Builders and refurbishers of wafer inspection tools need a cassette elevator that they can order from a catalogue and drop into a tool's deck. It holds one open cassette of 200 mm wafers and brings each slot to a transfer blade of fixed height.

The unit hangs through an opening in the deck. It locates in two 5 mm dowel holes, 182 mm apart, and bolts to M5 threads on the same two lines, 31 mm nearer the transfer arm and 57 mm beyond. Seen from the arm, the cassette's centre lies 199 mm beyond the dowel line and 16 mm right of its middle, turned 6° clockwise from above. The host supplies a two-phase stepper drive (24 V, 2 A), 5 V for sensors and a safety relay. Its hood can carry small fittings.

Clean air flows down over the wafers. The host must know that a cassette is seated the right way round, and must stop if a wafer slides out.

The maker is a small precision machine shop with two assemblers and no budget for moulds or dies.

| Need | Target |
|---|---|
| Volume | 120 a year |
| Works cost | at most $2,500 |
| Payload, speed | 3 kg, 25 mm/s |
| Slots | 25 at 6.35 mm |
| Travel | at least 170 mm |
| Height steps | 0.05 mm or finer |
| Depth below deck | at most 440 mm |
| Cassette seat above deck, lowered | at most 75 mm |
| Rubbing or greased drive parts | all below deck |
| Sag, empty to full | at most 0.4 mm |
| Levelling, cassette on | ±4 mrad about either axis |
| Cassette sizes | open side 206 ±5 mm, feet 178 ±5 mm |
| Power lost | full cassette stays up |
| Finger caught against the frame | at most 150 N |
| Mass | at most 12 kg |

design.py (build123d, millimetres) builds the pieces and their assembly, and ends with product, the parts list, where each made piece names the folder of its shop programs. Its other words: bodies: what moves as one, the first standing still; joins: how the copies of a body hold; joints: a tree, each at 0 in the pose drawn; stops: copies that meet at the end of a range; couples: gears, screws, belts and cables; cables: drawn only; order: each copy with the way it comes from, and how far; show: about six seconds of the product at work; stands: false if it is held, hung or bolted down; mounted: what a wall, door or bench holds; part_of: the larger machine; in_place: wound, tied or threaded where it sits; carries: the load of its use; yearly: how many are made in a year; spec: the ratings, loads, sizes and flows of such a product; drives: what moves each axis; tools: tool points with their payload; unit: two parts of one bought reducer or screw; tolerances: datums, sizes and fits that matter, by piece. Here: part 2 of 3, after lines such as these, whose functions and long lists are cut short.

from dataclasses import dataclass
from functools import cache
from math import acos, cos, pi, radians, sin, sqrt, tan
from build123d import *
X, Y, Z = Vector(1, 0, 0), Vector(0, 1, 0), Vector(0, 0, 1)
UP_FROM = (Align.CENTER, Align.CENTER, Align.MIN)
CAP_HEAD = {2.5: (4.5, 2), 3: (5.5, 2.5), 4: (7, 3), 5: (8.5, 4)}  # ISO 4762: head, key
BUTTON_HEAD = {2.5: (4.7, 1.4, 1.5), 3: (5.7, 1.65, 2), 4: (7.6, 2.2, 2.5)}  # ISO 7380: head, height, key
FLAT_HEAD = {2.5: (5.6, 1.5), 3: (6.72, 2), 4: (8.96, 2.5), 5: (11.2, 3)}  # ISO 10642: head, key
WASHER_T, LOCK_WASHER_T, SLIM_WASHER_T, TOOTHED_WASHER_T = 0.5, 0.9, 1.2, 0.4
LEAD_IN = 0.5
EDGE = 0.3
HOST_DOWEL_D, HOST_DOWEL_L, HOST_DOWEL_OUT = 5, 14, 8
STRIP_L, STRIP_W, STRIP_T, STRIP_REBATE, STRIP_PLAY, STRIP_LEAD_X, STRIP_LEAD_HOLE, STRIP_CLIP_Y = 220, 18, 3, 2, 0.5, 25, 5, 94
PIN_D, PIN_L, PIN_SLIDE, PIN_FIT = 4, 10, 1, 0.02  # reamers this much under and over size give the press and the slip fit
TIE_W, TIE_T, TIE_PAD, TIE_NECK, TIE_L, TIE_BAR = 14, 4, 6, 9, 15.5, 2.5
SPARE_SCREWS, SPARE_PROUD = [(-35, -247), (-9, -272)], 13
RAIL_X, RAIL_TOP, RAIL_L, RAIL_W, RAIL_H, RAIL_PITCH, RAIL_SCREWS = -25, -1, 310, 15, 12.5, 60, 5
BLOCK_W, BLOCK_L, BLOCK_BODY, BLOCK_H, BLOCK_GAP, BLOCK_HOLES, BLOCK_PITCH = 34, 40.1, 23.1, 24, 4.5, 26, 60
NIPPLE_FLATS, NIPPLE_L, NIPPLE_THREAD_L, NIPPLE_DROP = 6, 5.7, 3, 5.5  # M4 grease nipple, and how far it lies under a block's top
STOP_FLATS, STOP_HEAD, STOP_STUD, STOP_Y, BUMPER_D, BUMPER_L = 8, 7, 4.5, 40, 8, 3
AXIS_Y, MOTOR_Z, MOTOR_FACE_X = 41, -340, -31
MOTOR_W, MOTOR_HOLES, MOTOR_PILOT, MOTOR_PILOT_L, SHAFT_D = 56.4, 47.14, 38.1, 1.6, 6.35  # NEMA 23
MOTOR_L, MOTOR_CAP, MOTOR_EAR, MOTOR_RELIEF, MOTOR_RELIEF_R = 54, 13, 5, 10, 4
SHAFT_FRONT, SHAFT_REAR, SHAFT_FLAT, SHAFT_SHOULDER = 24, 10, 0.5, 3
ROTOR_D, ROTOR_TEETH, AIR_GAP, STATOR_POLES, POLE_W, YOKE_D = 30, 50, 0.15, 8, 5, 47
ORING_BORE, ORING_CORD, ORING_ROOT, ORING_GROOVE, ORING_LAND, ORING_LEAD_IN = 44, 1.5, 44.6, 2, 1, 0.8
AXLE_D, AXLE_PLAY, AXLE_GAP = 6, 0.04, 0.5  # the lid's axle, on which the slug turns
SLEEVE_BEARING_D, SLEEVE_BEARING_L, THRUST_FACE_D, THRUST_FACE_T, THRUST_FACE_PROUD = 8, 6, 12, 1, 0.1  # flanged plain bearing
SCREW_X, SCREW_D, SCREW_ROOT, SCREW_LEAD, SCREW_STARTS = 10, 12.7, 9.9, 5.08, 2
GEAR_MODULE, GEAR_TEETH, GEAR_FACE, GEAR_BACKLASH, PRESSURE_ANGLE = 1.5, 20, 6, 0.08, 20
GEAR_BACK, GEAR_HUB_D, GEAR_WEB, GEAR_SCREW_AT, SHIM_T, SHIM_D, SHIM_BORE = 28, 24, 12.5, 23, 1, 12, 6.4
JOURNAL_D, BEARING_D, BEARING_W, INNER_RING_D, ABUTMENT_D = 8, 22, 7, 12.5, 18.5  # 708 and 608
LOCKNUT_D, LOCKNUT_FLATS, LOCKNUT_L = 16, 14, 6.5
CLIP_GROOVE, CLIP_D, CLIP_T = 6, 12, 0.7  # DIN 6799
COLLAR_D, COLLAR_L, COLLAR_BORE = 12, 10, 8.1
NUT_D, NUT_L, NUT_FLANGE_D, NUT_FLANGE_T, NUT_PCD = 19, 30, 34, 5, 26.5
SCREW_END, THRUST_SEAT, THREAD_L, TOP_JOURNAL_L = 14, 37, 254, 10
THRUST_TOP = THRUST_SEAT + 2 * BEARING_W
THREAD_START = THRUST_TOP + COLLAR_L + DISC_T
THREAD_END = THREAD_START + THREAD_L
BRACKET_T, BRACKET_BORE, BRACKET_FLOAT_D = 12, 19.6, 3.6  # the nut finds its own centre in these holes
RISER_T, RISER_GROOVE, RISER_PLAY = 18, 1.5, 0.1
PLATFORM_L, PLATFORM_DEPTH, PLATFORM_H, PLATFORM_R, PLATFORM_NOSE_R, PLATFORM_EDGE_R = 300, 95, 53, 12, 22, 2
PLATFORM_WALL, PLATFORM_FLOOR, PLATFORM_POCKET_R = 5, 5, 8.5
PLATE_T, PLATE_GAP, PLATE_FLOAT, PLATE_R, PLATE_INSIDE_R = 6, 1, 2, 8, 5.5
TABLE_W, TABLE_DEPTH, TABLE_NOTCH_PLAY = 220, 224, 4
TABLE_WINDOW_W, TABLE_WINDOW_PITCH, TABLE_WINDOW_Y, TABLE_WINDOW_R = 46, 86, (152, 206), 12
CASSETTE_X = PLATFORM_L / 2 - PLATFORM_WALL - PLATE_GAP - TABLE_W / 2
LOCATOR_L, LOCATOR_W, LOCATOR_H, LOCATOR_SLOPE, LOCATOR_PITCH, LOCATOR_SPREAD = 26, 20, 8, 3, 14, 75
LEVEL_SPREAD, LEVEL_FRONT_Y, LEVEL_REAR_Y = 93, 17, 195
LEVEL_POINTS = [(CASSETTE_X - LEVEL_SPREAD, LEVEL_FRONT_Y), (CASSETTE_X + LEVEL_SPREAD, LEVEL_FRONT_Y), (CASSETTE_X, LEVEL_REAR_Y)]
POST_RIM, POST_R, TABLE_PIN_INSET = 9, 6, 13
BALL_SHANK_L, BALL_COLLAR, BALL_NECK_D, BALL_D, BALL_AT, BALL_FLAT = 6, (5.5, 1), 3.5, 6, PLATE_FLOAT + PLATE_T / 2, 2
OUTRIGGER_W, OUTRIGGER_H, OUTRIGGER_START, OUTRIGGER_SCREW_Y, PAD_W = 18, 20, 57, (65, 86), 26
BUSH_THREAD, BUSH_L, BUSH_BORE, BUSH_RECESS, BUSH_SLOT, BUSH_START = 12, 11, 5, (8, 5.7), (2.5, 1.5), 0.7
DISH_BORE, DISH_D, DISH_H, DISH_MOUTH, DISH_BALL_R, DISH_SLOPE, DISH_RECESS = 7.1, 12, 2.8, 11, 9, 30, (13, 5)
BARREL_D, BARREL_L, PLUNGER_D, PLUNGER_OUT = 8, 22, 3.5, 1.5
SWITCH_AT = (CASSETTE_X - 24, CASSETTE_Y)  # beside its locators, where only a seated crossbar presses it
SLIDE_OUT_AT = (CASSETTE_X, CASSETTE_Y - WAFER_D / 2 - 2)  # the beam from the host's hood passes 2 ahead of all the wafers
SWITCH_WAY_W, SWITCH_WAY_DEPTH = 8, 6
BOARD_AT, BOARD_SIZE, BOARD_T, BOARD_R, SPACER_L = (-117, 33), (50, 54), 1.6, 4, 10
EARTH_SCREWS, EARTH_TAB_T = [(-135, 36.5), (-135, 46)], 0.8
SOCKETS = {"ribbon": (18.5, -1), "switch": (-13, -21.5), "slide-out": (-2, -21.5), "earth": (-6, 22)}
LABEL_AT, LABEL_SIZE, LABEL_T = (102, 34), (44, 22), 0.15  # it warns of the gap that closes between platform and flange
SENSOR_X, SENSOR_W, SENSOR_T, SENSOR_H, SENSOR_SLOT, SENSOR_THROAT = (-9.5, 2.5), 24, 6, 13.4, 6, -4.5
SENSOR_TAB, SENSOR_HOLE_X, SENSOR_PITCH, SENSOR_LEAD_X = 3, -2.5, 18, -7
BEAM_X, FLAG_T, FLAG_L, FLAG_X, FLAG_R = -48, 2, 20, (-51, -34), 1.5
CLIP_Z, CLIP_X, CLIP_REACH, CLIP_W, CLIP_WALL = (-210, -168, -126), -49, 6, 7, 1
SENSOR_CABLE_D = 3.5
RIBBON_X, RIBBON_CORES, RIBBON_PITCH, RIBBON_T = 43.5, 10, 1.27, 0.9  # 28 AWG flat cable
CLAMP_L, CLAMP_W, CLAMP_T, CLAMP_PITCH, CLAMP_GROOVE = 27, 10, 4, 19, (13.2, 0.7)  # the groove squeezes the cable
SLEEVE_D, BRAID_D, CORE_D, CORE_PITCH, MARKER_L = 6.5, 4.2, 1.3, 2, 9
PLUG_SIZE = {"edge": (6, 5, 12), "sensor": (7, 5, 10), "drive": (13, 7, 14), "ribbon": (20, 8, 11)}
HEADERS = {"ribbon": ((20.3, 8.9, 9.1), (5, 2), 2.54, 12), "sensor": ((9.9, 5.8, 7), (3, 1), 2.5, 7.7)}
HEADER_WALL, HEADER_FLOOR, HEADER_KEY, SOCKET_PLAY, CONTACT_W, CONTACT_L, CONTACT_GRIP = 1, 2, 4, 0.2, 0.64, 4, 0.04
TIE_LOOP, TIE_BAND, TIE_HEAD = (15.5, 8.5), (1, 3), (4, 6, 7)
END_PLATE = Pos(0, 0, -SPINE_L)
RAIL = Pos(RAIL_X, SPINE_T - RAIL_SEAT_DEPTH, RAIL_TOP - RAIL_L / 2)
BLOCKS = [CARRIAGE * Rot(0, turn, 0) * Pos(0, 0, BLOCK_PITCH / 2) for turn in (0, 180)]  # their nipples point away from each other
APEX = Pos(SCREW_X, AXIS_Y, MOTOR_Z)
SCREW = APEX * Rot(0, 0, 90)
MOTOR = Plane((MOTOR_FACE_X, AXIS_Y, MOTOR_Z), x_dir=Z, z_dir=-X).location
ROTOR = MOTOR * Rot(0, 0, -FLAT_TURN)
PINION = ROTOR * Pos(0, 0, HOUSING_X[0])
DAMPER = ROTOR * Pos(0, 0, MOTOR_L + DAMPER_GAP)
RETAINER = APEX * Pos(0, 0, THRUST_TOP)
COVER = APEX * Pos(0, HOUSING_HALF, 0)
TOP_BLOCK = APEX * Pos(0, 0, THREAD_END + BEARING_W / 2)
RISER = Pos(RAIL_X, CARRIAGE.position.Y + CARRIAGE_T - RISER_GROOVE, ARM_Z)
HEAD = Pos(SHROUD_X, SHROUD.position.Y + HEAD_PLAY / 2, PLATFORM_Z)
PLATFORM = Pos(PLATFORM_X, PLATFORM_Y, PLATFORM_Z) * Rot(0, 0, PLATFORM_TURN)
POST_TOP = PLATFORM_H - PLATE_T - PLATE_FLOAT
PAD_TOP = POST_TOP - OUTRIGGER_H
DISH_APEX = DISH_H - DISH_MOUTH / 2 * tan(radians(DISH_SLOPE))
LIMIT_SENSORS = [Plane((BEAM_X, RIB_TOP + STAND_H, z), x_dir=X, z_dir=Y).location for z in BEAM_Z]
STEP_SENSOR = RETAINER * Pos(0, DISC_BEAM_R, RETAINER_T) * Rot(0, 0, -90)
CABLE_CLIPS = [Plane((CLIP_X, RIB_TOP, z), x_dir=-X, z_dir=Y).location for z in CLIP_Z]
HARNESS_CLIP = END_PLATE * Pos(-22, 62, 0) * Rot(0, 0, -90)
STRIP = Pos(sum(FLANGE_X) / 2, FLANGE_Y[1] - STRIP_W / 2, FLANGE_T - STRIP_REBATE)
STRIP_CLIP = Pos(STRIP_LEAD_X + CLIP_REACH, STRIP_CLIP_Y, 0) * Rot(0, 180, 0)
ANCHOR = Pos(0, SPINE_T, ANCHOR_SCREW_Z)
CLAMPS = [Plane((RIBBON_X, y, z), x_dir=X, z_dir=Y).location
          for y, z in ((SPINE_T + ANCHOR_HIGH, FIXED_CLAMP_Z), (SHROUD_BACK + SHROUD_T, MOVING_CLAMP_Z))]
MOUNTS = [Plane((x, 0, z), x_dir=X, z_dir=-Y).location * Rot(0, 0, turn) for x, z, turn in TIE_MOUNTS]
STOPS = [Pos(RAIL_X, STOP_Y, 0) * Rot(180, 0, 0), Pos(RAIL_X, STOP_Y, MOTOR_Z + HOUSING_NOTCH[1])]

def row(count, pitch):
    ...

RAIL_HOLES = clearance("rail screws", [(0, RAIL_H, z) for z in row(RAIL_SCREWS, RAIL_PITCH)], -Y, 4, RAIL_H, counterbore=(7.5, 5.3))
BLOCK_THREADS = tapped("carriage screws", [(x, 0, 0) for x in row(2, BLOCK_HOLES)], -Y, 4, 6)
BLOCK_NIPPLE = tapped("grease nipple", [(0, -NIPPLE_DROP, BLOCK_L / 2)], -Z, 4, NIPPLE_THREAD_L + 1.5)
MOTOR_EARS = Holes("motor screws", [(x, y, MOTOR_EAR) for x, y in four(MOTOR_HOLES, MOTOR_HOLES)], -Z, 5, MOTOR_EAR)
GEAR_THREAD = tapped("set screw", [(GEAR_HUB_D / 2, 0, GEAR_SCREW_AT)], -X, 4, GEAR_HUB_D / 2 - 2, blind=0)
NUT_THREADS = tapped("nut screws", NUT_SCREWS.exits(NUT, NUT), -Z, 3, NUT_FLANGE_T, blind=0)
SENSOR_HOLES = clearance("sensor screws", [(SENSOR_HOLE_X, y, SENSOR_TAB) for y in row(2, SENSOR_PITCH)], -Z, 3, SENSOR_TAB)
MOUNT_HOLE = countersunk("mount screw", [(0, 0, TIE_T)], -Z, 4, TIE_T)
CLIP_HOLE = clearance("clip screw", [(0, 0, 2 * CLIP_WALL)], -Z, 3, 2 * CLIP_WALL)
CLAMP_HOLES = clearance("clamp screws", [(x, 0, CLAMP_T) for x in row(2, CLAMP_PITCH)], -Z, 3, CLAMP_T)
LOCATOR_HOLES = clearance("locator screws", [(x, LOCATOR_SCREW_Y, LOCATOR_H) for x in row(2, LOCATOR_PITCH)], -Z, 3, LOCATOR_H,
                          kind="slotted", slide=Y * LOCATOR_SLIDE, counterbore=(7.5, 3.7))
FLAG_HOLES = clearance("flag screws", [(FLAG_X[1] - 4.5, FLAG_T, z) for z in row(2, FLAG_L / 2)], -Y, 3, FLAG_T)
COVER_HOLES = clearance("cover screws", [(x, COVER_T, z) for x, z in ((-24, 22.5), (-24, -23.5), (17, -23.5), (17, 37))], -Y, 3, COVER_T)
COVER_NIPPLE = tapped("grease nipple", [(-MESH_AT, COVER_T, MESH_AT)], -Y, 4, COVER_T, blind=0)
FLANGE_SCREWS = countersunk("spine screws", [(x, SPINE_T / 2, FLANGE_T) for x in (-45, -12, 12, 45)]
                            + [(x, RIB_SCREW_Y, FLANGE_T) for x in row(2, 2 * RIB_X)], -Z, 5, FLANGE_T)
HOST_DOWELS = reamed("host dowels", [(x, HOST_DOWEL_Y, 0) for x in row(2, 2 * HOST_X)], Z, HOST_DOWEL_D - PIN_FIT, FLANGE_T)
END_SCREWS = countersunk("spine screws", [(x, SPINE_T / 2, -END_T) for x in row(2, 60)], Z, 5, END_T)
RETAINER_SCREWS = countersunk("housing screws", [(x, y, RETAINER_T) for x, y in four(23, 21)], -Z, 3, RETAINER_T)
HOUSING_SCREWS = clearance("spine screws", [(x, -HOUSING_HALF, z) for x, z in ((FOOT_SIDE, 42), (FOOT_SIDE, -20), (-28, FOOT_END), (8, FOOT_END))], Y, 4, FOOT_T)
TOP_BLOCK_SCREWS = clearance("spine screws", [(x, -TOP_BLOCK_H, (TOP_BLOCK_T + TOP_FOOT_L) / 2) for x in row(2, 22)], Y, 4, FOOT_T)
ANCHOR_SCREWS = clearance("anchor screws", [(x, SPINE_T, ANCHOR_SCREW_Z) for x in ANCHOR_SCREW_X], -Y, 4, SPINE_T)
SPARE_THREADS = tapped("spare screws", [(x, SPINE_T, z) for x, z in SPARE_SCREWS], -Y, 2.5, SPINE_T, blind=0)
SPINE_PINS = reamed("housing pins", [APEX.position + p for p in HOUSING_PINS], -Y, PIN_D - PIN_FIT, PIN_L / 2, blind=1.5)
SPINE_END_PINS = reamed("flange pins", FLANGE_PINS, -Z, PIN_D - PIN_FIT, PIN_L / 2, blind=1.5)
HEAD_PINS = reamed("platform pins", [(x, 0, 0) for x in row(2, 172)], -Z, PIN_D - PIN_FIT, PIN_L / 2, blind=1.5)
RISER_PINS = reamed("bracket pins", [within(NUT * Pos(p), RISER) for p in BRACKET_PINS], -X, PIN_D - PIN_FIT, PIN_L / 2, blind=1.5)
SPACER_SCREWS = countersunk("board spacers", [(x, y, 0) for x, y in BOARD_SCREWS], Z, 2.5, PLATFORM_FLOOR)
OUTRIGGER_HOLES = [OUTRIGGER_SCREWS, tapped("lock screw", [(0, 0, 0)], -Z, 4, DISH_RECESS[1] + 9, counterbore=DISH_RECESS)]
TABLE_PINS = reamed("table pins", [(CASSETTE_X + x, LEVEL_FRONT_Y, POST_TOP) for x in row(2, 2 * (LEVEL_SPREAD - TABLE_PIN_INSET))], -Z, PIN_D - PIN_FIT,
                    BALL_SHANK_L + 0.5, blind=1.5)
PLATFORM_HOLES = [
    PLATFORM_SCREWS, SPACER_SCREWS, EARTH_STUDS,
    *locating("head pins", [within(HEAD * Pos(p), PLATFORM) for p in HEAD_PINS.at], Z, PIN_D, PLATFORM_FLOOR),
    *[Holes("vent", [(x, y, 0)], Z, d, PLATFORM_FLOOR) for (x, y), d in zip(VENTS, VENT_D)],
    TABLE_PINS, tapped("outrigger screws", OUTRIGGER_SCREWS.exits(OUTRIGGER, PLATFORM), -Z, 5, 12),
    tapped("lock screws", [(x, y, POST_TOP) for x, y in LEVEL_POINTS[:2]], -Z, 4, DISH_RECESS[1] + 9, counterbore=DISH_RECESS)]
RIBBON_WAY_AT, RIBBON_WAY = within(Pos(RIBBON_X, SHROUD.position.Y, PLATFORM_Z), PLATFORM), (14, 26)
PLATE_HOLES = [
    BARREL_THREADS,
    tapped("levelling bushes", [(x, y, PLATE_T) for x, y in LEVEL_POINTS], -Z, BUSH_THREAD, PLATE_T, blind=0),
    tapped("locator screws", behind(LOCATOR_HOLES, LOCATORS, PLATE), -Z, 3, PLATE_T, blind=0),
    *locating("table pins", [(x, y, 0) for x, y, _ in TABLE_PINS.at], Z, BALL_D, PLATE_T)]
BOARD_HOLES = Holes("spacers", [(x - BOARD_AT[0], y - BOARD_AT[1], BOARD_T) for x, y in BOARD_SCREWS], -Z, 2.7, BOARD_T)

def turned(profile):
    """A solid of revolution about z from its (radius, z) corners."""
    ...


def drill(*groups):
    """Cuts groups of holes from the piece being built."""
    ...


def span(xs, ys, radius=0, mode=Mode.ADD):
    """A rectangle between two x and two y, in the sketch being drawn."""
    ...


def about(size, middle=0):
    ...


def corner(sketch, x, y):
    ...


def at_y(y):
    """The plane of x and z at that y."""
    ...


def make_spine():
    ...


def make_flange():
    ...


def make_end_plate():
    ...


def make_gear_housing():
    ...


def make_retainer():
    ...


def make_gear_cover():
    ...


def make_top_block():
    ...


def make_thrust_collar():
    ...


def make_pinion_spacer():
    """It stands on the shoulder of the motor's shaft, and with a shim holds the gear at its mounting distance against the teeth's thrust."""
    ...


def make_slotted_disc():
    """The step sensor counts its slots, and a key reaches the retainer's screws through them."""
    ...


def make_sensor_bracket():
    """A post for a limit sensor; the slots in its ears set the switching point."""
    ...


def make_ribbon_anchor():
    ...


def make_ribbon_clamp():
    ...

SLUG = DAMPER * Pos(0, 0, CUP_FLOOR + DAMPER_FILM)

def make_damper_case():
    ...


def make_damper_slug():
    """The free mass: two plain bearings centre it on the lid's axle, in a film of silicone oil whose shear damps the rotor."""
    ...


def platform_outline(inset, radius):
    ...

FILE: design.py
def make_platform_housing():
    near, far, post_y = PLATFORM_WALL, PLATFORM_DEPTH - PLATFORM_WALL, LEVEL_FRONT_Y + POST_RIM
    posts = [(LEVEL_POINTS[0][0] - POST_RIM, TABLE_PINS.at[0][0] + POST_R), (TABLE_PINS.at[1][0] - POST_R, PLATFORM_L)]
    with BuildPart() as part:
        extrude(platform_outline(0, PLATFORM_R), amount=PLATFORM_H)
        fillet(part.edges().group_by(Axis.Z)[-1], PLATFORM_EDGE_R)
        with BuildSketch(Plane.XY.offset(POST_TOP)):  # the plate lies in here, and its table passes over the far wall
            add(platform_outline(PLATFORM_WALL, PLATFORM_POCKET_R))
            span((CASSETTE_X - TABLE_W / 2 - TABLE_NOTCH_PLAY, PLATFORM_L), (far - PLATFORM_POCKET_R, PLATFORM_DEPTH))
        extrude(amount=PLATFORM_H - POST_TOP, mode=Mode.SUBTRACT)
        with BuildSketch(Plane.XY.offset(POST_TOP)) as room:
            add(platform_outline(PLATFORM_WALL, PLATFORM_POCKET_R))
            for post in posts:  # each takes a levelling bush and a pin
                span(post, about(2 * post_y), POST_R, Mode.SUBTRACT)
            fillet([corner(room, x, near) for x in (*posts[0], posts[1][0])] + [corner(room, PLATFORM_L / 2, post_y)], PLATFORM_POCKET_R)
        extrude(amount=PAD_TOP + RISER_GROOVE - POST_TOP, mode=Mode.SUBTRACT)
        with BuildSketch(Plane.XY.offset(PLATFORM_FLOOR)) as pocket:
            add(room.sketch_local)
            span(about(PAD_W, CASSETTE_X), (OUTRIGGER_START, PLATFORM_DEPTH), mode=Mode.SUBTRACT)  # pad for the outrigger
            fillet([corner(pocket, x, far) for x in about(PAD_W, CASSETTE_X)], PLATFORM_POCKET_R)
        extrude(amount=POST_TOP - PLATFORM_FLOOR, mode=Mode.SUBTRACT)
        with BuildSketch(Plane.XY.offset(POST_TOP)):  # the outrigger's groove, in the pad and through the far wall
            span(about(OUTRIGGER_W + RISER_PLAY, CASSETTE_X), (OUTRIGGER_START, PLATFORM_DEPTH))
        extrude(amount=-OUTRIGGER_H, mode=Mode.SUBTRACT)
        with BuildSketch(Plane.XY.offset(POST_TOP)):  # way for the cassette switch's cable
            span(about(SWITCH_WAY_W, SWITCH_AT[0]), (far, PLATFORM_DEPTH))
        extrude(amount=-SWITCH_WAY_DEPTH, mode=Mode.SUBTRACT)
        with BuildSketch():
            with Locations(RIBBON_WAY_AT):
                SlotOverall(RIBBON_WAY[1], RIBBON_WAY[0], rotation=90)
        extrude(amount=PLATFORM_FLOOR, mode=Mode.SUBTRACT)
        drill(*PLATFORM_HOLES)
    return part.part


def make_platform_plate():
    inset, table = PLATFORM_WALL + PLATE_GAP, about(TABLE_W, CASSETTE_X)
    with BuildPart() as part:
        with BuildSketch() as outline:
            add(platform_outline(inset, PLATE_R))
            span(table, (PLATFORM_DEPTH / 2, TABLE_DEPTH), PLATE_R)
            fillet(corner(outline, table[0], PLATFORM_DEPTH - inset), PLATE_INSIDE_R)
            for x in row(2, TABLE_WINDOW_PITCH):  # these let the clean air down
                span(about(TABLE_WINDOW_W, CASSETTE_X + x), TABLE_WINDOW_Y, TABLE_WINDOW_R, Mode.SUBTRACT)
        extrude(amount=PLATE_T)
        drill(*PLATE_HOLES)
    return part.part


def make_outrigger():
    """It carries the rear levelling bush, beyond the cassette's centre."""
    with BuildPart() as part:
        with BuildSketch():
            Circle(OUTRIGGER_W / 2)
            span(about(OUTRIGGER_W), (OUTRIGGER_START - LEVEL_REAR_Y, 0))
        extrude(amount=-OUTRIGGER_H)
        drill(*OUTRIGGER_HOLES)
    return part.part


def on_ball(r):
    """The point at that radius of the ball at a levelling bush's foot."""
    return r, DISH_BALL_R - sqrt(DISH_BALL_R ** 2 - r ** 2)


BALL_RIM = on_ball(BUSH_THREAD / 2 - BUSH_START)
BUSH_THREAD_START = BALL_RIM[1] + BUSH_START


def make_levelling_bush():
    """Its ball foot swivels in a dished washer, so that the lock screw clamps it at any tilt; a turn tilts the table by 5.5 mrad."""
    rim, bore, recess, floor = BUSH_THREAD / 2, BUSH_BORE / 2, BUSH_RECESS[0] / 2, BUSH_L - BUSH_RECESS[1]
    with BuildPart() as part:
        with BuildSketch(Plane.XZ):
            with BuildLine():
                RadiusArc(on_ball(bore), BALL_RIM, -DISH_BALL_R)
                Polyline(BALL_RIM, (rim, BUSH_THREAD_START), (rim, BUSH_L - BUSH_START), (rim - BUSH_START, BUSH_L), (recess, BUSH_L), (recess, floor),
                         (bore, floor), on_ball(bore))
            make_face()
        revolve(axis=Axis.Z)
        with BuildSketch(Plane.XY.offset(BUSH_L)):  # a wide screwdriver turns it, over the lock screw's head
            Rectangle(BUSH_THREAD, BUSH_SLOT[0])
        extrude(amount=-BUSH_SLOT[1], mode=Mode.SUBTRACT)
    return part.part


def make_cassette_locator():
    with BuildPart() as part:
        with BuildSketch():
            span(about(LOCATOR_L), (0, LOCATOR_W))
        extrude(amount=LOCATOR_H)
        chamfer(part.edges().filter_by(Axis.X).group_by(Axis.Z)[-1].sort_by(Axis.Y)[0], LOCATOR_SLOPE)  # guides the cassette in
        drill(LOCATOR_HOLES)
    return part.part


def make_limit_flag():
    with BuildPart() as part:
        with BuildSketch(at_y(0)):
            span(FLAG_X, about(FLAG_L), FLAG_R)
        extrude(amount=FLAG_T, dir=Y)
        drill(FLAG_HOLES)
    return part.part


def make_platform_board():
    with BuildPart() as part:
        with BuildSketch():
            RectangleRounded(*BOARD_SIZE, BOARD_R)
        extrude(amount=BOARD_T)
        drill(BOARD_HOLES)
    return part.part


# ---------------------------------------------------------------- bought: motor
def motor_section():
    with BuildSketch() as section:
        Rectangle(MOTOR_W, MOTOR_W)
        with GridLocations(MOTOR_W, MOTOR_W, 2, 2):
            RectangleRounded(2 * MOTOR_RELIEF, 2 * MOTOR_RELIEF, MOTOR_RELIEF_R, mode=Mode.SUBTRACT)
        fillet([v for v in section.vertices() if max(abs(v.X), abs(v.Y)) > MOTOR_W / 2 - 0.01], 1)
    return section.sketch


STACK_L, CAP_WALL, MOTOR_BEARING_AT = MOTOR_L - 2 * MOTOR_CAP, 2, 2.5


def make_motor_cap(front):
    """An end cap, with its outer face on z = 0; the front one has the ears and the pilot."""
    with BuildPart() as part:
        extrude(motor_section(), amount=MOTOR_CAP)
        if front:
            with BuildSketch():
                RectangleRounded(MOTOR_W, MOTOR_W, 4)
            extrude(amount=MOTOR_EAR)
            with BuildSketch():
                Circle(MOTOR_PILOT / 2)
            extrude(amount=-MOTOR_PILOT_L)
            drill(MOTOR_EARS)
        with BuildSketch(Plane.XY.offset(MOTOR_EAR)):  # room for the ends of the windings
            Circle(YOKE_D / 2)
            Circle(BEARING_D / 2 + CAP_WALL, mode=Mode.SUBTRACT)
        extrude(amount=MOTOR_CAP, mode=Mode.SUBTRACT)
        with BuildSketch(Plane.XY.offset(MOTOR_BEARING_AT)):
            Circle(BEARING_D / 2)
        extrude(amount=MOTOR_CAP, mode=Mode.SUBTRACT)
        Hole(JOURNAL_D / 2 + 0.5)
    return part.part


def make_motor_stator():
    shoe = ROTOR_D / 2 + AIR_GAP
    with BuildPart() as part:
        with BuildSketch():
            add(motor_section())
            Circle(YOKE_D / 2, mode=Mode.SUBTRACT)
            Circle(shoe + 1.5)
            with PolarLocations(YOKE_D / 2 - POLE_W / 2, STATOR_POLES):
                Rectangle(2 * POLE_W, POLE_W)
            with PolarLocations(shoe, STATOR_POLES, start_angle=180 / STATOR_POLES):
                Rectangle(POLE_W, 2, mode=Mode.SUBTRACT)
            Circle(shoe, mode=Mode.SUBTRACT)
        extrude(amount=STACK_L)
    return part.part


COIL_FROM, COIL_DEPTH, COIL_T = 17.2, 5, 3.5


def make_motor_coil():
    with BuildPart() as part:
        with BuildSketch(Plane.YZ):
            RectangleRounded(POLE_W + 2 * COIL_T, STACK_L + 2 * COIL_T, COIL_T)
            Rectangle(POLE_W, STACK_L, mode=Mode.SUBTRACT)
        extrude(amount=COIL_DEPTH)
    return part.part


def shaft_flat(zs):
    """Cuts the flat for a set screw from the shaft being built."""
    with Locations((SHAFT_D / 2 - SHAFT_FLAT, 0, min(zs))):
        Box(SHAFT_D, SHAFT_D, max(zs) - min(zs), align=(Align.MIN, Align.CENTER, Align.MIN), mode=Mode.SUBTRACT)


def make_motor_rotor():
    magnet, inner = 3, MOTOR_BEARING_AT + BEARING_W
    with BuildPart() as part:
        with Locations((0, 0, -SHAFT_FRONT)):
            Cylinder(SHAFT_D / 2, SHAFT_FRONT + MOTOR_L + SHAFT_REAR, align=UP_FROM)
        chamfer(part.edges().filter_by(GeomType.CIRCLE), LEAD_IN)
        with Locations((0, 0, -SHAFT_SHOULDER)):
            Cylinder(JOURNAL_D / 2, SHAFT_SHOULDER + MOTOR_L - MOTOR_BEARING_AT, align=UP_FROM)
        with Locations((0, 0, MOTOR_L / 2)):
            Cylinder(INNER_RING_D / 2 - 1, MOTOR_L - 2 * inner)
            Cylinder(ROTOR_D / 2 - 2, magnet)
        for side in (1, -1):  # two toothed cups on the magnet, half a tooth apart
            with BuildSketch(Plane.XY.offset((MOTOR_L + side * magnet) / 2)):
                Circle(ROTOR_D / 2)
                with PolarLocations(ROTOR_D / 2, ROTOR_TEETH, start_angle=side * 90 / ROTOR_TEETH):
                    Rectangle(1.6, 1, mode=Mode.SUBTRACT)
            extrude(amount=side * (STACK_L - magnet) / 2)
        shaft_flat((-SHAFT_FRONT, -8))
        shaft_flat((MOTOR_L + 2, MOTOR_L + SHAFT_REAR))
    return part.part


# ---------------------------------------------------------------- bought: drive and guide
def make_mitre_gear():
    """A straight bevel gear of 45 degrees, with its apex at the origin."""
    pitch_r = GEAR_MODULE * GEAR_TEETH / 2
    cone, rise = pitch_r * sqrt(2), GEAR_MODULE / sqrt(2)
    toe, base = 1 - GEAR_FACE / cone, cone * cos(radians(PRESSURE_ANGLE))

    def flank(r, side):
        involute = lambda a: tan(a) - a
        turn = (pi * GEAR_MODULE / 2 + GEAR_BACKLASH) / (2 * cone) + involute(acos(min(base / r, 1))) - involute(radians(PRESSURE_ANGLE))
        return Vector(r * cos(turn) - cone, side * r * sin(turn))

    with BuildPart() as gap:
        for size in (toe - 0.05, 1.05):
            with BuildSketch(Plane((pitch_r * size, 0, pitch_r * size), x_dir=X - Z, z_dir=X + Z)):
                with BuildLine():
                    root, tip = cone - 1.25 * GEAR_MODULE, cone + 1.3 * GEAR_MODULE
                    for side in (1, -1):
                        Line(flank(root, side) * size, flank(base, side) * size)
                        Spline(*[flank(base + (tip - base) * k * k / 16, side) * size for k in range(5)])
                    for r in (root, tip):
                        Line(flank(r, 1) * size, flank(r, -1) * size)
                make_face()
        loft(ruled=True)
    bore, hub = SHAFT_D / 2, GEAR_HUB_D / 2
    with BuildPart() as part:
        with BuildSketch(Plane.XZ):
            Polygon((bore, GEAR_WEB), (2 * pitch_r * toe - GEAR_WEB, GEAR_WEB), ((pitch_r + rise) * toe, (pitch_r - rise) * toe), (pitch_r + rise, pitch_r - rise),
                    (hub, 2 * pitch_r - hub), (hub, GEAR_BACK), (bore + 0.3, GEAR_BACK), (bore, GEAR_BACK - 0.3), align=None)
        revolve(axis=Axis.Z)
        with PolarLocations(0, GEAR_TEETH):
            add(gap.part, mode=Mode.SUBTRACT)
        drill(GEAR_THREAD)
    return part.part


CLIP_SEAT = THREAD_END + BEARING_W

def make_lead_screw():
    """A rolled Acme screw with its ends machined; z = 0 is where the motor's axis crosses it."""
    pitch, leads = SCREW_LEAD / SCREW_STARTS, round(THREAD_L / SCREW_LEAD)
    with BuildPart() as groove:
        with BuildLine() as path:
            Helix(SCREW_LEAD, SCREW_LEAD, SCREW_D / 2)
        with BuildSketch(Plane.XZ):
            Polygon((SCREW_ROOT / 2, -0.45), (SCREW_D / 2 + 0.2, -0.87), (SCREW_D / 2 + 0.2, 0.87), (SCREW_ROOT / 2, 0.45), align=None)
        sweep(path=path.line, is_frenet=True)
    with BuildPart() as lead:
        Cylinder(SCREW_D / 2, SCREW_LEAD, align=UP_FROM, rotation=(0, 0, 90))
        with Locations(*[(0, 0, k * pitch) for k in range(-SCREW_STARTS, SCREW_STARTS + 1)]):
            add(groove.part, mode=Mode.SUBTRACT)
    ends = lead.faces().filter_by(GeomType.PLANE).sort_by(Axis.Z)
    steps = [Pos(0, 0, THREAD_START + k * SCREW_LEAD) for k in range(leads)]
    skin = [step * face for step in steps for face in lead.faces() if face not in ends]
    journal, shaft, top, shoulder = JOURNAL_D / 2, SHAFT_D / 2, THREAD_END + TOP_JOURNAL_L, GEAR_BACK + SHIM_T
    with BuildPart() as part:
        with BuildSketch(Plane.XZ):
            Polygon((0, SCREW_END), (shaft - LEAD_IN, SCREW_END), (shaft, SCREW_END + LEAD_IN), (shaft, shoulder), (journal - 0.3, shoulder),
                    (journal, shoulder + 0.3), (journal, THREAD_START), (0, THREAD_START), align=None)
            Polygon((0, THREAD_END), (journal, THREAD_END), (journal, CLIP_SEAT), (CLIP_GROOVE / 2, CLIP_SEAT), (CLIP_GROOVE / 2, CLIP_SEAT + CLIP_T + 0.05),
                    (journal, CLIP_SEAT + CLIP_T + 0.05), (journal, top - LEAD_IN), (journal - LEAD_IN, top), (0, top), align=None)
        revolve(axis=Axis.Z)
        shaft_flat((SCREW_END, GEAR_BACK - 1))
        add(Solid(Shell([steps[0] * ends[0], *skin, steps[-1] * ends[-1]])))
    return part.part


def make_lead_nut():
    """Anti-backlash nut: a spring pushes a collar over its split end."""
    bore, body = SCREW_D / 2 + 0.03, NUT_D / 2
    with BuildPart() as part:
        with BuildSketch(Plane.XZ):
            span((bore, NUT_FLANGE_D / 2), (-NUT_FLANGE_T, 0))
            span((bore, body), (0, BRACKET_T + 2))
            span((bore, body - 1.8), (0, NUT_L))
            span((bore, body - 0.3), (NUT_L - 5, NUT_L - 1))
            with Locations(*[(body - 1.5, z) for z in (16, 19.5, 23)]):
                Circle(0.7)
        revolve(axis=Axis.Z)
        drill(NUT_THREADS)
    return part.part


def make_inner_ring():
    return make_ring(JOURNAL_D, INNER_RING_D, BEARING_W)


def make_outer_ring():
    """The outer ring with its balls and shields."""
    with BuildPart() as part:
        with BuildSketch(Plane.XZ) as section:
            span((ABUTMENT_D / 2 - 0.3, BEARING_D / 2), (0, BEARING_W))
            chamfer(section.vertices().group_by(Axis.X)[-1], 0.3)
            span((INNER_RING_D / 2 + 0.05, ABUTMENT_D / 2), (0.4, BEARING_W - 0.4))
        revolve(axis=Axis.Z)
    return part.part


def make_ball_bearing():
    with BuildPart() as part:
        add(make_outer_ring())
        with Locations((0, 0, 0.2)):
            add(make_ring(JOURNAL_D + 0.04, INNER_RING_D + 0.5, BEARING_W - 0.2))
    return part.part


def make_locknut():
    with BuildPart() as part:
        with BuildSketch():
            Circle(LOCKNUT_D / 2)
            Rectangle(LOCKNUT_FLATS, LOCKNUT_FLATS, mode=Mode.INTERSECT)
        extrude(amount=LOCKNUT_L - 1.5)
        Cylinder(COLLAR_D / 2, LOCKNUT_L, align=UP_FROM)
        Hole(JOURNAL_D / 2)
    return part.part


def make_e_clip():
    with BuildPart() as part:
        with BuildSketch():
            Circle(CLIP_D / 2)
            Circle(CLIP_GROOVE / 2, mode=Mode.SUBTRACT)
            span((0, CLIP_D), about(5.3), mode=Mode.SUBTRACT)
        extrude(amount=CLIP_T)
    return part.part


def rail_section(play=0):
    with BuildSketch() as section:
        span(about(RAIL_W + 2 * play), (0, RAIL_H + play))
        with Locations(*[(side * (RAIL_W / 2 + 0.5), RAIL_H - 4.5) for side in (1, -1)]):
            Circle(2.2 - play, mode=Mode.SUBTRACT)
    return section.sketch


def make_rail():
    with BuildPart() as part:
        extrude(rail_section(), amount=RAIL_L / 2, both=True)
        drill(RAIL_HOLES)
    return part.part


def make_runner_block():
    with BuildPart() as part:
        with BuildSketch() as section:
            span(about(BLOCK_W), (BLOCK_GAP - BLOCK_H, 0))
            chamfer(section.vertices(), LEAD_IN)
        extrude(amount=BLOCK_BODY / 2, both=True)
        with BuildSketch():  # end caps with their wipers
            span(about(BLOCK_W - 1), (BLOCK_GAP - BLOCK_H, -0.5), 1.5)
        extrude(amount=BLOCK_L / 2, both=True)
        extrude(Pos(0, -BLOCK_H, 0) * rail_section(0.03), amount=BLOCK_L / 2, both=True, mode=Mode.SUBTRACT)
        drill(BLOCK_THREADS, BLOCK_NIPPLE)
    return part.part


def make_grease_nipple():
    with BuildPart() as part:
        with BuildSketch():
            RegularPolygon(NIPPLE_FLATS / 2, 6, major_radius=False)
        extrude(amount=2)
        add(turned([(0, -NIPPLE_THREAD_L), (2, -NIPPLE_THREAD_L), (2, 2), (1.6, 3), (2.3, 4.2), (1.3, NIPPLE_L), (0, NIPPLE_L)]))
    return part.part


def make_slug_bearing():
    """A flanged plain bearing; z = 0 is the underside of its flange."""
    bore, outside, flange, end = AXLE_D / 2, SLEEVE_BEARING_D / 2, THRUST_FACE_D / 2, THRUST_FACE_T - SLEEVE_BEARING_L
    return turned([(bore, end), (outside - EDGE, end), (outside, end + EDGE), (outside, 0), (flange, 0), (flange, THRUST_FACE_T),
                   (bore + LEAD_IN, THRUST_FACE_T), (bore, THRUST_FACE_T - LEAD_IN)])


def make_dished_washer():
    return turned([(DISH_BORE / 2, 0), (DISH_D / 2, 0), (DISH_D / 2, DISH_H), (DISH_MOUTH / 2, DISH_H),
                   (DISH_BORE / 2, DISH_APEX + DISH_BORE / 2 * tan(radians(DISH_SLOPE)))])


def make_stop_bolt():
    with BuildPart() as part:
        with BuildSketch():
            RegularPolygon(STOP_FLATS / 2, 6, major_radius=False)
        extrude(amount=STOP_HEAD)
        with BuildSketch():
            Circle(1.5)
        extrude(amount=-STOP_STUD)
    return part.part


def make_bumper():
    """The stop bolt's urethane cap: it gives 1 mm under the motor's full thrust."""
    with BuildPart() as part:
        Cylinder(BUMPER_D / 2, BUMPER_L, align=UP_FROM)
        fillet(part.edges().sort_by(Axis.Z)[-1], LEAD_IN)
    return part.part


# ---------------------------------------------------------------- bought: sensors and wiring
def make_slot_sensor():
    """The beam crosses the slot at x = y = 0."""
    with BuildPart() as part:
        with BuildSketch():
            span(SENSOR_X, about(SENSOR_W), 1.5)
        extrude(amount=SENSOR_TAB)
        with BuildSketch(Plane.XZ):
            span(SENSOR_X, (0, SENSOR_H))
            span((SENSOR_THROAT, SENSOR_X[1]), about(SENSOR_SLOT, SENSOR_H / 2), mode=Mode.SUBTRACT)
        extrude(amount=SENSOR_T / 2, both=True)
        drill(SENSOR_HOLES)
    return part.part


def make_barrel(plunger=0):
    """A threaded barrel whose face is flush with the plate: the slide-out sensor, or with a plunger the cassette switch."""
    with BuildPart() as part:
        with BuildSketch():
            Circle(BARREL_D / 2)
        extrude(amount=-BARREL_L)
        chamfer(part.edges().filter_by(GeomType.CIRCLE), LEAD_IN)
        if plunger:
            Cylinder(PLUNGER_D / 2, plunger, align=UP_FROM)
            fillet(part.edges().sort_by(Axis.Z)[-1], 1)
        else:
            Cylinder(2.5, 0.6, mode=Mode.SUBTRACT)
    return part.part


def make_safety_edge():
    """Two steel ribbons in a sealed jacket, which touch wherever it is pressed; the lead leaves its underside."""
    with BuildPart() as part:
        Box(STRIP_L, STRIP_W, STRIP_T, align=UP_FROM)
        fillet(part.edges().group_by(Axis.Z)[-1], STRIP_T - STRIP_REBATE)
    return part.part


def make_tie_mount():
    with BuildPart() as part:
        with BuildSketch() as pad:
            span(about(TIE_W), about(2 * TIE_PAD))
            with Locations((0, 2 * TIE_PAD)):
                Circle(3 * TIE_PAD, mode=Mode.INTERSECT)
            fillet(pad.vertices().group_by(Axis.Y)[-1], 1)
            span(about(TIE_W), (TIE_L - TIE_BAR, TIE_L), 0.8)
        extrude(amount=TIE_T)
        with BuildSketch(Plane.XY.offset(TIE_T / 2)):  # the tie passes under this bridge
            span(about(TIE_NECK), (TIE_PAD, TIE_L - TIE_BAR))
        extrude(amount=TIE_T / 2)
        drill(MOUNT_HOLE)
    return part.part


CLIP_AXIS = Vector(CLIP_REACH, 0, SENSOR_CABLE_D / 2 + CLIP_WALL - 0.1)  # closed, it squeezes the cable


def make_cable_clip():
    with BuildPart() as part:
        with BuildSketch(Plane.XZ):
            span((-CLIP_W / 2, CLIP_REACH), (0, 2 * CLIP_WALL))
            with Locations((CLIP_AXIS.X, CLIP_AXIS.Z)):
                Circle(CLIP_AXIS.Z)
                Circle(CLIP_AXIS.Z - CLIP_WALL, mode=Mode.SUBTRACT)
        extrude(amount=CLIP_W / 2, both=True)
        drill(CLIP_HOLE)
    return part.part


def make_plug(kind):
    """A keyed housing with its latch; the cores enter at z = 0."""
    width, depth, length = PLUG_SIZE[kind]
    with BuildPart() as part:
        with BuildSketch():
            RectangleRounded(width, depth, 0.4)
        extrude(amount=length)
        with BuildSketch(Plane.XY.offset(length)):
            span(about(3), (0, depth / 2 + 1.2))
        extrude(amount=-0.7 * length)
        with BuildSketch(Plane.XY.offset(length)):
            Rectangle(width - 2, depth - 2)
        extrude(amount=-length / 2, mode=Mode.SUBTRACT)
    return part.part


def socket_section(kind, play):
    (width, depth, _), *_ = HEADERS[kind]
    with BuildSketch() as section:
        Rectangle(width - 2 * HEADER_WALL - play, depth - 2 * HEADER_WALL - play)
        span(about(HEADER_KEY - play), (0, depth / 2))
    return section.sketch


def contacts(kind, width):
    _, count, pitch, _ = HEADERS[kind]
    with BuildSketch() as posts:
        with GridLocations(pitch, pitch, *count):
            Rectangle(width, width)
    return posts.sketch


def make_header(kind):
    size, floor = HEADERS[kind][0], Pos(0, 0, HEADER_FLOOR)
    with BuildPart() as part:
        Box(*size, align=UP_FROM)
        extrude(floor * socket_section(kind, 0), amount=size[2], mode=Mode.SUBTRACT)
        extrude(floor * contacts(kind, CONTACT_W), amount=CONTACT_L)
    return part.part


def make_socket(kind):
    """It stands on its header's floor, and its springs grip the contacts."""
    with BuildPart() as part:
        extrude(socket_section(kind, SOCKET_PLAY), amount=HEADERS[kind][3])
        extrude(contacts(kind, CONTACT_W - CONTACT_GRIP), amount=CONTACT_L + 0.5, mode=Mode.SUBTRACT)
    return part.part


def make_cable_tie():
    (length, width), (thick, band) = TIE_LOOP, TIE_BAND
    with BuildPart() as part:
        with BuildSketch():
            SlotOverall(length, width)
            SlotOverall(length - 2 * thick, width - 2 * thick, mode=Mode.SUBTRACT)
        extrude(amount=band / 2, both=True)
        with Locations((length / 2 - thick + TIE_HEAD[0] / 2, 0, 0)):
            Box(*TIE_HEAD)
    return part.part


def make_marker(cable_d, length):
    with BuildPart() as part:
        Cylinder(cable_d / 2 + 0.6, length)
        Hole(cable_d / 2)
    return part.part


def make_earth_tab():
    pitch = EARTH_SCREWS[1][1] - EARTH_SCREWS[0][1]
    with BuildPart() as part:
        with BuildSketch():
            span(about(6), about(pitch + 6), 1.5)
            span((0, 11), about(4.8))
            with GridLocations(0, pitch, 1, 2):
                Circle(1.35, mode=Mode.SUBTRACT)
        extrude(amount=EARTH_TAB_T)
    return part.part


def make_label():
    with BuildPart() as part:
        with BuildSketch(Plane.XZ):
            RectangleRounded(*LABEL_SIZE, 0.5)
        extrude(amount=LABEL_T)
    return part.part


# ---------------------------------------------------------------- bought: fasteners
def make_ring(bore, outside, thickness):
    with BuildPart() as part:
        with BuildSketch():
            Circle(outside / 2)
            Circle(bore / 2, mode=Mode.SUBTRACT)
        extrude(amount=thickness)
    return part.part


def make_hexagon(bore, flats, height):
    with BuildPart() as part:
        with BuildSketch():
            RegularPolygon(flats / 2, 6, major_radius=False)
            Circle(bore / 2, mode=Mode.SUBTRACT)
        extrude(amount=height)
    return part.part


def make_pin(d, length):
    with BuildPart() as part:
        Cylinder(d / 2, length, align=UP_FROM)
        chamfer(part.edges().filter_by(GeomType.CIRCLE), d / 10)
    return part.part


def make_ball_pin():
    """Only its ball touches the plate, which tilts and rises on it as it is levelled; z = 0 is the underside of its collar."""
    shank, tip, (collar, collar_t) = PIN_D / 2, PIN_D / 10, BALL_COLLAR
    with BuildPart() as part:
        with BuildSketch(Plane.XZ):
            with Locations((0, BALL_AT)):
                Circle(BALL_D / 2)
            span((0, BALL_D), (0, BALL_AT + BALL_FLAT), mode=Mode.INTERSECT)
            span((0, BALL_NECK_D / 2), (0, BALL_AT))
            span((0, collar / 2), (0, collar_t))
            Polygon((0, 0), (0, -BALL_SHANK_L), (shank - tip, -BALL_SHANK_L), (shank, tip - BALL_SHANK_L), (shank, 0), align=None)
        revolve(axis=Axis.Z)
    return part.part


def make_o_ring():
    with BuildPart() as part:
        Torus((ORING_BORE + ORING_CORD) / 2, ORING_CORD / 2)
    return part.part


@cache
def make_screw(kind, d, length):
    """A cap, button, flat or set screw; z = 0 is the face that bears, or the top of a flat head."""
    r, tip = d / 2, d / 10
    if kind == "cap":
        head, key = CAP_HEAD[d]
        outline, top = [(r, 0), (head / 2, 0), (head / 2, d - tip), (head / 2 - tip, d)], d
    elif kind == "button":
        head, top, key = BUTTON_HEAD[d]
        outline = [(r, 0), (head / 2, 0), (head / 2, 0.15 * top), (0.455 * head, 0.4 * top), (0.36 * head, 0.75 * top), (0.23 * head, top)]
    elif kind == "flat":
        (head, key), top = FLAT_HEAD[d], 0
        outline = [(r, r - head / 2), (head / 2, 0)]
    else:
        outline, key, top = [(r, 0)], d / 2, 0
    with BuildPart() as part:
        with BuildSketch(Plane.XZ):
            Polygon((0, -length), (r - tip, -length), (r, tip - length), *outline, (0, top), align=None)
        revolve(axis=Axis.Z)
        with BuildSketch(Plane.XY.offset(top)):
            RegularPolygon(key / 2, 6, major_radius=False)
        extrude(amount=-0.45 * d, mode=Mode.SUBTRACT)
    return part.part


# ---------------------------------------------------------------- ways of the cables: (body, point, direction)
def fixed(*stations):
    return [("frame", Vector(point), Vector(direction)) for point, direction in stations]


def moving(place, *stations):
    return [("lift", (place * Pos(point)).position, (place * Pos(direction)).position - place.position) for point, direction in stations]


def lead(sensor):
    return (sensor * Pos(SENSOR_LEAD_X, 0, SENSOR_H)).position


def along(station):
    return Plane(station[1], z_dir=station[2]).location


def cores(station, plug):
    """The three cores of a sensor cable, from the end of its jacket into its plug."""
    body, point, direction = station
    return [[(body, point + X * offset / 2, direction), (body, plug.position + X * offset, Z)] for offset in row(3, CORE_PITCH)]


FIXED_CLAMP, MOVING_CLAMP = [(place * Pos(0, 0, CLAMP_GROOVE[1] / 2)).position for place in CLAMPS]
ON_BOARD = {name: Vector(BOARD_AT) + xy + Z * (PLATFORM_FLOOR + SPACER_L + BOARD_T) for name, xy in SOCKETS.items()}
RIBBON_HEADER = PLATFORM * Pos(ON_BOARD["ribbon"]) * Rot(0, 0, 90)
SENSOR_HEADERS = [PLATFORM * Pos(ON_BOARD[name]) for name in ("switch", "slide-out")]
RIBBON_PLUG = Plane((55, 82, -43), x_dir=X, z_dir=Y).location
SENSOR_PLUGS = [Pos(-118, 128, -55), Pos(-121.5, 82, -61)]
DRIVE_PLUG = Plane((-93, 47, -377), x_dir=X, z_dir=Y).location

# The flat cable's middle line, with the direction in which its cores lie side by side
ACROSS_PLATFORM = (PLATFORM * Pos(Y)).position - PLATFORM.position
RIBBON = [
    *[(*s, X) for s in fixed((RIBBON_PLUG.position, -Y), ((61, 56, -48), (0.1, -1, -0.5)), ((61.5, 39, -73), (-0.08, 0, -1)), ((54, 41, -122), (-0.2, 0.02, -1)),
                             (FIXED_CLAMP + Z * 7, -Z), (FIXED_CLAMP - Z * 7, -Z), (FIXED_CLAMP + (0, 2, -55), (0, 0.05, -1)))],
    *[(*s, X) for s in moving(Pos(), (MOVING_CLAMP + (0, -18, -80), (0, 1, 1)), (MOVING_CLAMP - Z * 38, Z), (MOVING_CLAMP + Z * 7, Z), ((RIBBON_X, 168, -190), (0, 0.2, 1)))],
    *[(*s, (X + Y).normalized()) for s in moving(Pos(), ((RIBBON_X, 178, -120), (0, 0.08, 1)))],
    *[(*s, ACROSS_PLATFORM) for s in moving(PLATFORM, (RIBBON_WAY_AT - Z * 50, Z), (RIBBON_WAY_AT + Z * 5, Z), (RIBBON_WAY_AT + (-18, -1, 22), -X),
                                            (RIBBON_WAY_AT + (-70, -1, 22), -X), (ON_BOARD["ribbon"] + (18, 0, 11.5), -X), (ON_BOARD["ribbon"] + (3.3, 0, 11.5), -X))]]
RIBBON_CORE_WAYS = [[(body, point + across * offset, direction) for body, point, direction, across in RIBBON] for offset in row(RIBBON_CORES, RIBBON_PITCH)]

# The two limit cables are tied up in one coil, the upper one in a braided sleeve; each has a short braid ahead of its marker
UPPER_LIMIT_WAY = fixed((lead(LIMIT_SENSORS[0]), Y), ((-76, 73, -60), (-1, 0.3, -0.5)), ((-83, 75, -63.5), (-1, 0.3, -0.5)), ((-94, 78.2, -69), (-1, 0.2, -0.5)),
                        ((-98, 79, -71), (-1, 0.2, -0.5)), ((-106, 85, -90), (0, 0.2, -1)))
SENSOR_SLEEVE = [UPPER_LIMIT_WAY[-1], *fixed(((-104, 108, -118), Y), ((-101, 136, -87), Z), ((-108, 112, -52), -Y), ((-109, 90, -68), (0, -0.6, -0.8)),
                                             ((-113, 86, -92), (0, 0.2, -1)), ((-111, 108, -118), Y), ((-114, 134, -90), (-0.1, 0, 1)), ((-117, 130, -68), (-0.1, -0.2, 1)))]
# The lower one turns back under the end of the flag's travel, and is clipped along the rib, clear of the flag
LOWER_LIMIT_WAY = fixed((lead(LIMIT_SENSORS[1]), Y), (lead(LIMIT_SENSORS[1]) + (0, 11, -11), -Z), ((-56.1, 48, -283), -Y), ((-56.1, 36, -271), Z), ((-56.1, 36, -234), Z),
                        *[((clip * Pos(CLIP_AXIS)).position + Z * end, Z) for clip in CABLE_CLIPS for end in (-5, 5)],
                        ((-55, 33, -112), Z), ((-62, 37, -98), (-0.8, 0.45, 0.4)), ((-78, 55, -91), (-0.7, 0.65, 0.25)),
                        ((-94.7, 70.3, -83.8), (-0.8, 0.5, 0.6)), ((-98, 72, -81), (-0.8, 0.3, 0.7)), ((-114, 90, -68), (0, 0.6, 0.8)),
                        ((-114, 112, -57), Y), ((-107.5, 134, -86), -Z), ((-105, 106, -110), -Y), ((-113, 77, -86), (-0.55, 0, 0.8)), ((-119, 78, -75), (-0.4, 0.1, 1)))
SENSOR_CORES = [cores(cable[-1], plug) for cable, plug in zip((SENSOR_SLEEVE, LOWER_LIMIT_WAY), SENSOR_PLUGS)]

# The motor's leads and the step sensor's cable share a second sleeve
MOTOR_SLEEVE = fixed(((-100, 64, -388), (-1, 0.3, 0)), ((-114, 66, -389), -X), ((-133, 45, -385), -Y), ((-113, 24, -382), X), ((-93, 45, -386), Y),
                     ((-113, 66, -382), -X), ((-133, 45, -378), -Y), ((-113, 24, -375), X), ((-98, 31, -375), (0.7, 0.7, 0)), (DRIVE_PLUG.position, Y))
MOTOR_UNDERSIDE = MOTOR_Z - MOTOR_W / 2
MOTOR_LEADS = [*fixed(((-78, 56, MOTOR_UNDERSIDE), -Z), ((-82, 58, -382), (-0.6, 0.2, -0.8))), MOTOR_SLEEVE[0]]
MOTOR_EARTH = fixed(((-82, 50, MOTOR_UNDERSIDE), -Z), ((-83, 50, -390), (-0.1, 0, -1)), ((-91, 50, -398), -X), ((-98, 48, -391), Z), (DRIVE_PLUG.position - X * 4, (0, 0.7, 0.7)))
STEP_SENSOR_WAY = [*fixed((lead(STEP_SENSOR), Z), (lead(STEP_SENSOR) + (0, 12, 12), Y), (lead(STEP_SENSOR) + (0, 24, -2), -Z), ((10, 82, -345), (0, -0.1, -1)), ((6, 73, -381), (-0.4, -0.7, -0.6)),
                          *[((HARNESS_CLIP * Pos(CLIP_AXIS)).position + X * end, -X) for end in (6, -6)], ((-74, 74, -377), -X)), MOTOR_SLEEVE[0]]

# The safety edge's lead drops through the flange, is clipped to its underside, and ends beside the flat cable's plug
EDGE_PLUG = Plane((STRIP_LEAD_X, 88, -30), x_dir=X, z_dir=Y).location
STRIP_LEAD = Vector(STRIP_LEAD_X, STRIP.position.Y, STRIP.position.Z)
STRIP_WAY = fixed((STRIP_LEAD, -Z), (STRIP_LEAD - Z * 7, -Z), (STRIP_LEAD + (0, -12, -19), -Y),
                  *[((STRIP_CLIP * Pos(CLIP_AXIS)).position + Y * end, -Y) for end in (5, -5)], (EDGE_PLUG.position + (0, -13, 14), -Z), (EDGE_PLUG.position, Y))

SWITCH_LEAD, SLIDE_OUT_LEAD = [Vector(*p, PLATFORM_H - BARREL_L) for p in (SWITCH_AT, SLIDE_OUT_AT)]
SWITCH_WAY_Z = POST_TOP - SWITCH_WAY_DEPTH / 2
BARREL_WAYS = [moving(PLATFORM, *stations, (ON_BOARD[socket] + (10, 0, 23), -X), (ON_BOARD[socket] + Z * (HEADER_FLOOR + HEADERS["sensor"][3]), -Z))
               for socket, stations in (
                   ("switch", [(SWITCH_LEAD, -Z), (SWITCH_LEAD + (0, -8, -8), -Y), (SWITCH_LEAD + (0, -16, 1), Z), ((SWITCH_AT[0], PLATFORM_DEPTH, SWITCH_WAY_Z), -Y),
                               ((SWITCH_AT[0], 86, SWITCH_WAY_Z), -Y), ((-20, 58, 40), (-1, -0.4, 0)), ((-80, 34, 42), (-1, -0.5, 0))]),
                   ("slide-out", [(SLIDE_OUT_LEAD, -Z), (SLIDE_OUT_LEAD + (-14, 6, -14), (-1, 0.4, -0.1)), ((-20, 31, 15), -X), ((-68, 31, 15), -X),
                                  ((-86, 17, 28), (-0.6, -0.4, 0.7))]))]
EARTH_TAB = Pos((Vector(EARTH_SCREWS[0]) + EARTH_SCREWS[1]) / 2 + Z * (PLATFORM_FLOOR + TOOTHED_WASHER_T))
EARTH_WAY = moving(PLATFORM, (EARTH_TAB.position + (11, 0, 1), X), (EARTH_TAB.position + (19, 8, 3), Y), (ON_BOARD["earth"] + (4, 11, -5), Z),
                   (ON_BOARD["earth"] + (2, 6, 7), -Y), (ON_BOARD["earth"], -Z))
SLEEVE_RUNS = [SENSOR_SLEEVE[:2], SENSOR_SLEEVE[1:5], SENSOR_SLEEVE[4:], MOTOR_SLEEVE[:3], MOTOR_SLEEVE[2:]]
BRAIDS = [UPPER_LIMIT_WAY[2:4], LOWER_LIMIT_WAY[-9:-7]]
MARKERS = [along(station) for station in (UPPER_LIMIT_WAY[-2], LOWER_LIMIT_WAY[-7], LOWER_LIMIT_WAY[-2])]
TIES = [Plane((a[1] + b[1]) / 2, x_dir=b[1] - a[1], z_dir=a[2]).location  # each binds two turns of a coil
        for a, b in ((SENSOR_SLEEVE[4], LOWER_LIMIT_WAY[-6]), (SENSOR_SLEEVE[1], SENSOR_SLEEVE[6]), (MOTOR_SLEEVE[2], MOTOR_SLEEVE[6]))]

if __name__ == "__main__":
    cap, button, flat = [lambda d, length, kind=kind: make_screw(kind, d, length) for kind in ("cap", "button", "flat")]
    gear, inner, outer, pin = make_mitre_gear(), make_inner_ring(), make_outer_ring(), make_pin(PIN_D, PIN_L)
    block, stop, bumper, sensor, bracket = make_runner_block(), make_stop_bolt(), make_bumper(), make_slot_sensor(), make_sensor_bracket()
    washer, lock_washer = make_ring(3.2, 7, WASHER_T), make_ring(4.1, 7.6, LOCK_WASHER_T)
    mount, clip, clamp, coil = make_tie_mount(), make_cable_clip(), make_ribbon_clamp(), make_motor_coil()
    bush, locator, ball_bearing = make_levelling_bush(), make_cassette_locator(), make_ball_bearing()
    nipple, dish, slug_bearing, shim = make_grease_nipple(), make_dished_washer(), make_slug_bearing(), make_ring(SHIM_BORE, SHIM_D, SHIM_T)
    on_flat = lambda length, z: Pos(SHAFT_D / 2 - SHAFT_FLAT + length, 0, z) * Rot(0, 90, 0)
    far_side = lambda holes, place=Location(), proud=0: [seat * Rot(180, 0, 0) * Pos(0, 0, holes.depth + proud) for seat in holes.seats(place)]
    sensors = [*LIMIT_SENSORS, STEP_SENSOR]
    pinned = [(SPINE_END_PINS, Location()), (SPINE_PINS, Location()), (HEAD_PINS, HEAD), (RISER_PINS, RISER)]
    spacer_seats = SPACER_SCREWS.seats(PLATFORM)
    assembly = Compound(children=[
        make_spine(),  # Spine-1
        make_flange(),  # Flange-1
        END_PLATE * make_end_plate(),  # End plate-1
        *[seat * make_pin(HOST_DOWEL_D, HOST_DOWEL_L) for seat in HOST_DOWELS.seats(proud=HOST_DOWEL_OUT - HOST_DOWEL_L)],  # Host dowel
        *[seat * pin for holes, place in pinned for seat in holes.seats(place, -PIN_L / 2)],  # Pin
        *[seat * flat(5, 20) for seat in FLANGE_SCREWS.seats() + END_SCREWS.seats(END_PLATE)],  # Frame screw
        RAIL * make_rail(),  # Rail-1
        *[seat * cap(4, 14) for seat in RAIL_HOLES.seats(RAIL)],  # Rail screw
        *[place * block for place in BLOCKS],  # Runner block
        *[seat * nipple for seat in BLOCK_NIPPLE.seats(BLOCKS[0]) + BLOCK_NIPPLE.seats(BLOCKS[1]) + COVER_NIPPLE.seats(COVER)],  # Grease nipple
        *[place * stop for place in STOPS],  # Stop bolt
        *[place * Pos(0, 0, STOP_HEAD) * bumper for place in STOPS],  # Bumper
        *[place * mount for place in MOUNTS],  # Tie mount
        *[MOUNT_HOLE.seats(place)[0] * flat(4, 10) for place in MOUNTS],  # Mount screw
        *[seat * make_hexagon(2.5, 5, 2) for seat in far_side(SPARE_THREADS)],  # Spare nut
        *[seat * cap(2.5, 20) for seat in far_side(SPARE_THREADS, proud=SPARE_PROUD)],  # Spare screw
        ANCHOR * make_ribbon_anchor(),  # Ribbon anchor-1
        *[seat * lock_washer for seat in far_side(ANCHOR_SCREWS)],  # Lock washer
        *[seat * cap(4, 20) for seat in far_side(ANCHOR_SCREWS, proud=LOCK_WASHER_T)],  # Anchor screw
        *[place * clamp for place in CLAMPS],  # Ribbon clamp
        *[seat * washer for place in CLAMPS for seat in CLAMP_HOLES.seats(place)],  # Clamp washer
        *[seat * cap(3, 10) for seat in CLAMP_HOLES.seats(CLAMPS[0], WASHER_T)],  # Clamp screw
        APEX * make_gear_housing(),  # Gear housing-1
        TOP_BLOCK * make_top_block(),  # Top block-1
        *[seat * cap(4, 14) for seat in far_side(HOUSING_SCREWS, APEX) + far_side(TOP_BLOCK_SCREWS, TOP_BLOCK)],  # Foot screw
        *[APEX * Pos(0, 0, THRUST_SEAT + k * BEARING_W) * outer for k in range(2)],  # Thrust bearing outer ring
        *[APEX * Pos(0, 0, THRUST_SEAT + k * BEARING_W) * inner for k in range(2)],  # Thrust bearing inner ring
        APEX * Pos(0, 0, THREAD_END) * outer,  # Top bearing outer ring-1
        APEX * Pos(0, 0, THREAD_END) * inner,  # Top bearing inner ring-1
        APEX * Pos(0, 0, CLIP_SEAT) * make_e_clip(),  # E-clip-1
        RETAINER * make_retainer(),  # Bearing retainer-1
        *[seat * flat(3, 10) for seat in RETAINER_SCREWS.seats(RETAINER)],  # Retainer screw
        SCREW * make_lead_screw(),  # Lead screw-1
        SCREW * Pos(0, 0, THRUST_TOP + COLLAR_L) * make_slotted_disc(),  # Slotted disc-1
        SCREW * Pos(0, 0, THRUST_TOP) * make_thrust_collar(),  # Thrust collar-1
        SCREW * Pos(0, 0, THRUST_SEAT - LOCKNUT_L) * make_locknut(),  # Locknut-1
        *[place * Pos(0, 0, GEAR_BACK) * shim for place in (SCREW, PINION)],  # Gear shim
        PINION * Pos(0, 0, GEAR_BACK + SHIM_T) * make_pinion_spacer(),  # Pinion spacer-1
        *[place * gear for place in (SCREW, PINION)],  # Mitre gear
        *[place * on_flat(8, GEAR_SCREW_AT) * make_screw("set", 4, 8) for place in (SCREW, PINION)],  # Set screw

        COVER * make_gear_cover(),  # Gear cover-1
        *[seat * button(3, 8) for seat in COVER_HOLES.seats(COVER)],  # Cover screw
        MOTOR * make_motor_cap(True),  # Motor front cap-1
        MOTOR * Pos(0, 0, MOTOR_CAP) * make_motor_stator(),  # Motor stator-1
        *[MOTOR * Rot(0, 0, k * 360 / STATOR_POLES) * Pos(COIL_FROM, 0, MOTOR_L / 2) * coil for k in range(STATOR_POLES)],  # Motor coil
        MOTOR * Pos(0, 0, MOTOR_L) * Rot(180, 0, 0) * make_motor_cap(False),  # Motor rear cap-1
        *[MOTOR * end * Pos(0, 0, MOTOR_BEARING_AT) * ball_bearing for end in (Pos(), Pos(0, 0, MOTOR_L) * Rot(180, 0, 0))],  # Motor bearing
        ROTOR * make_motor_rotor(),  # Motor rotor-1
        *[seat * lock_washer for seat in MOTOR_EARS.seats(MOTOR)],  # Motor washer
        *[seat * cap(4, 12) for seat in MOTOR_EARS.seats(MOTOR, LOCK_WASHER_T)],  # Motor screw
        DAMPER * make_damper_case(),  # Damper case-1
        SLUG * make_damper_slug(),  # Damper slug-1
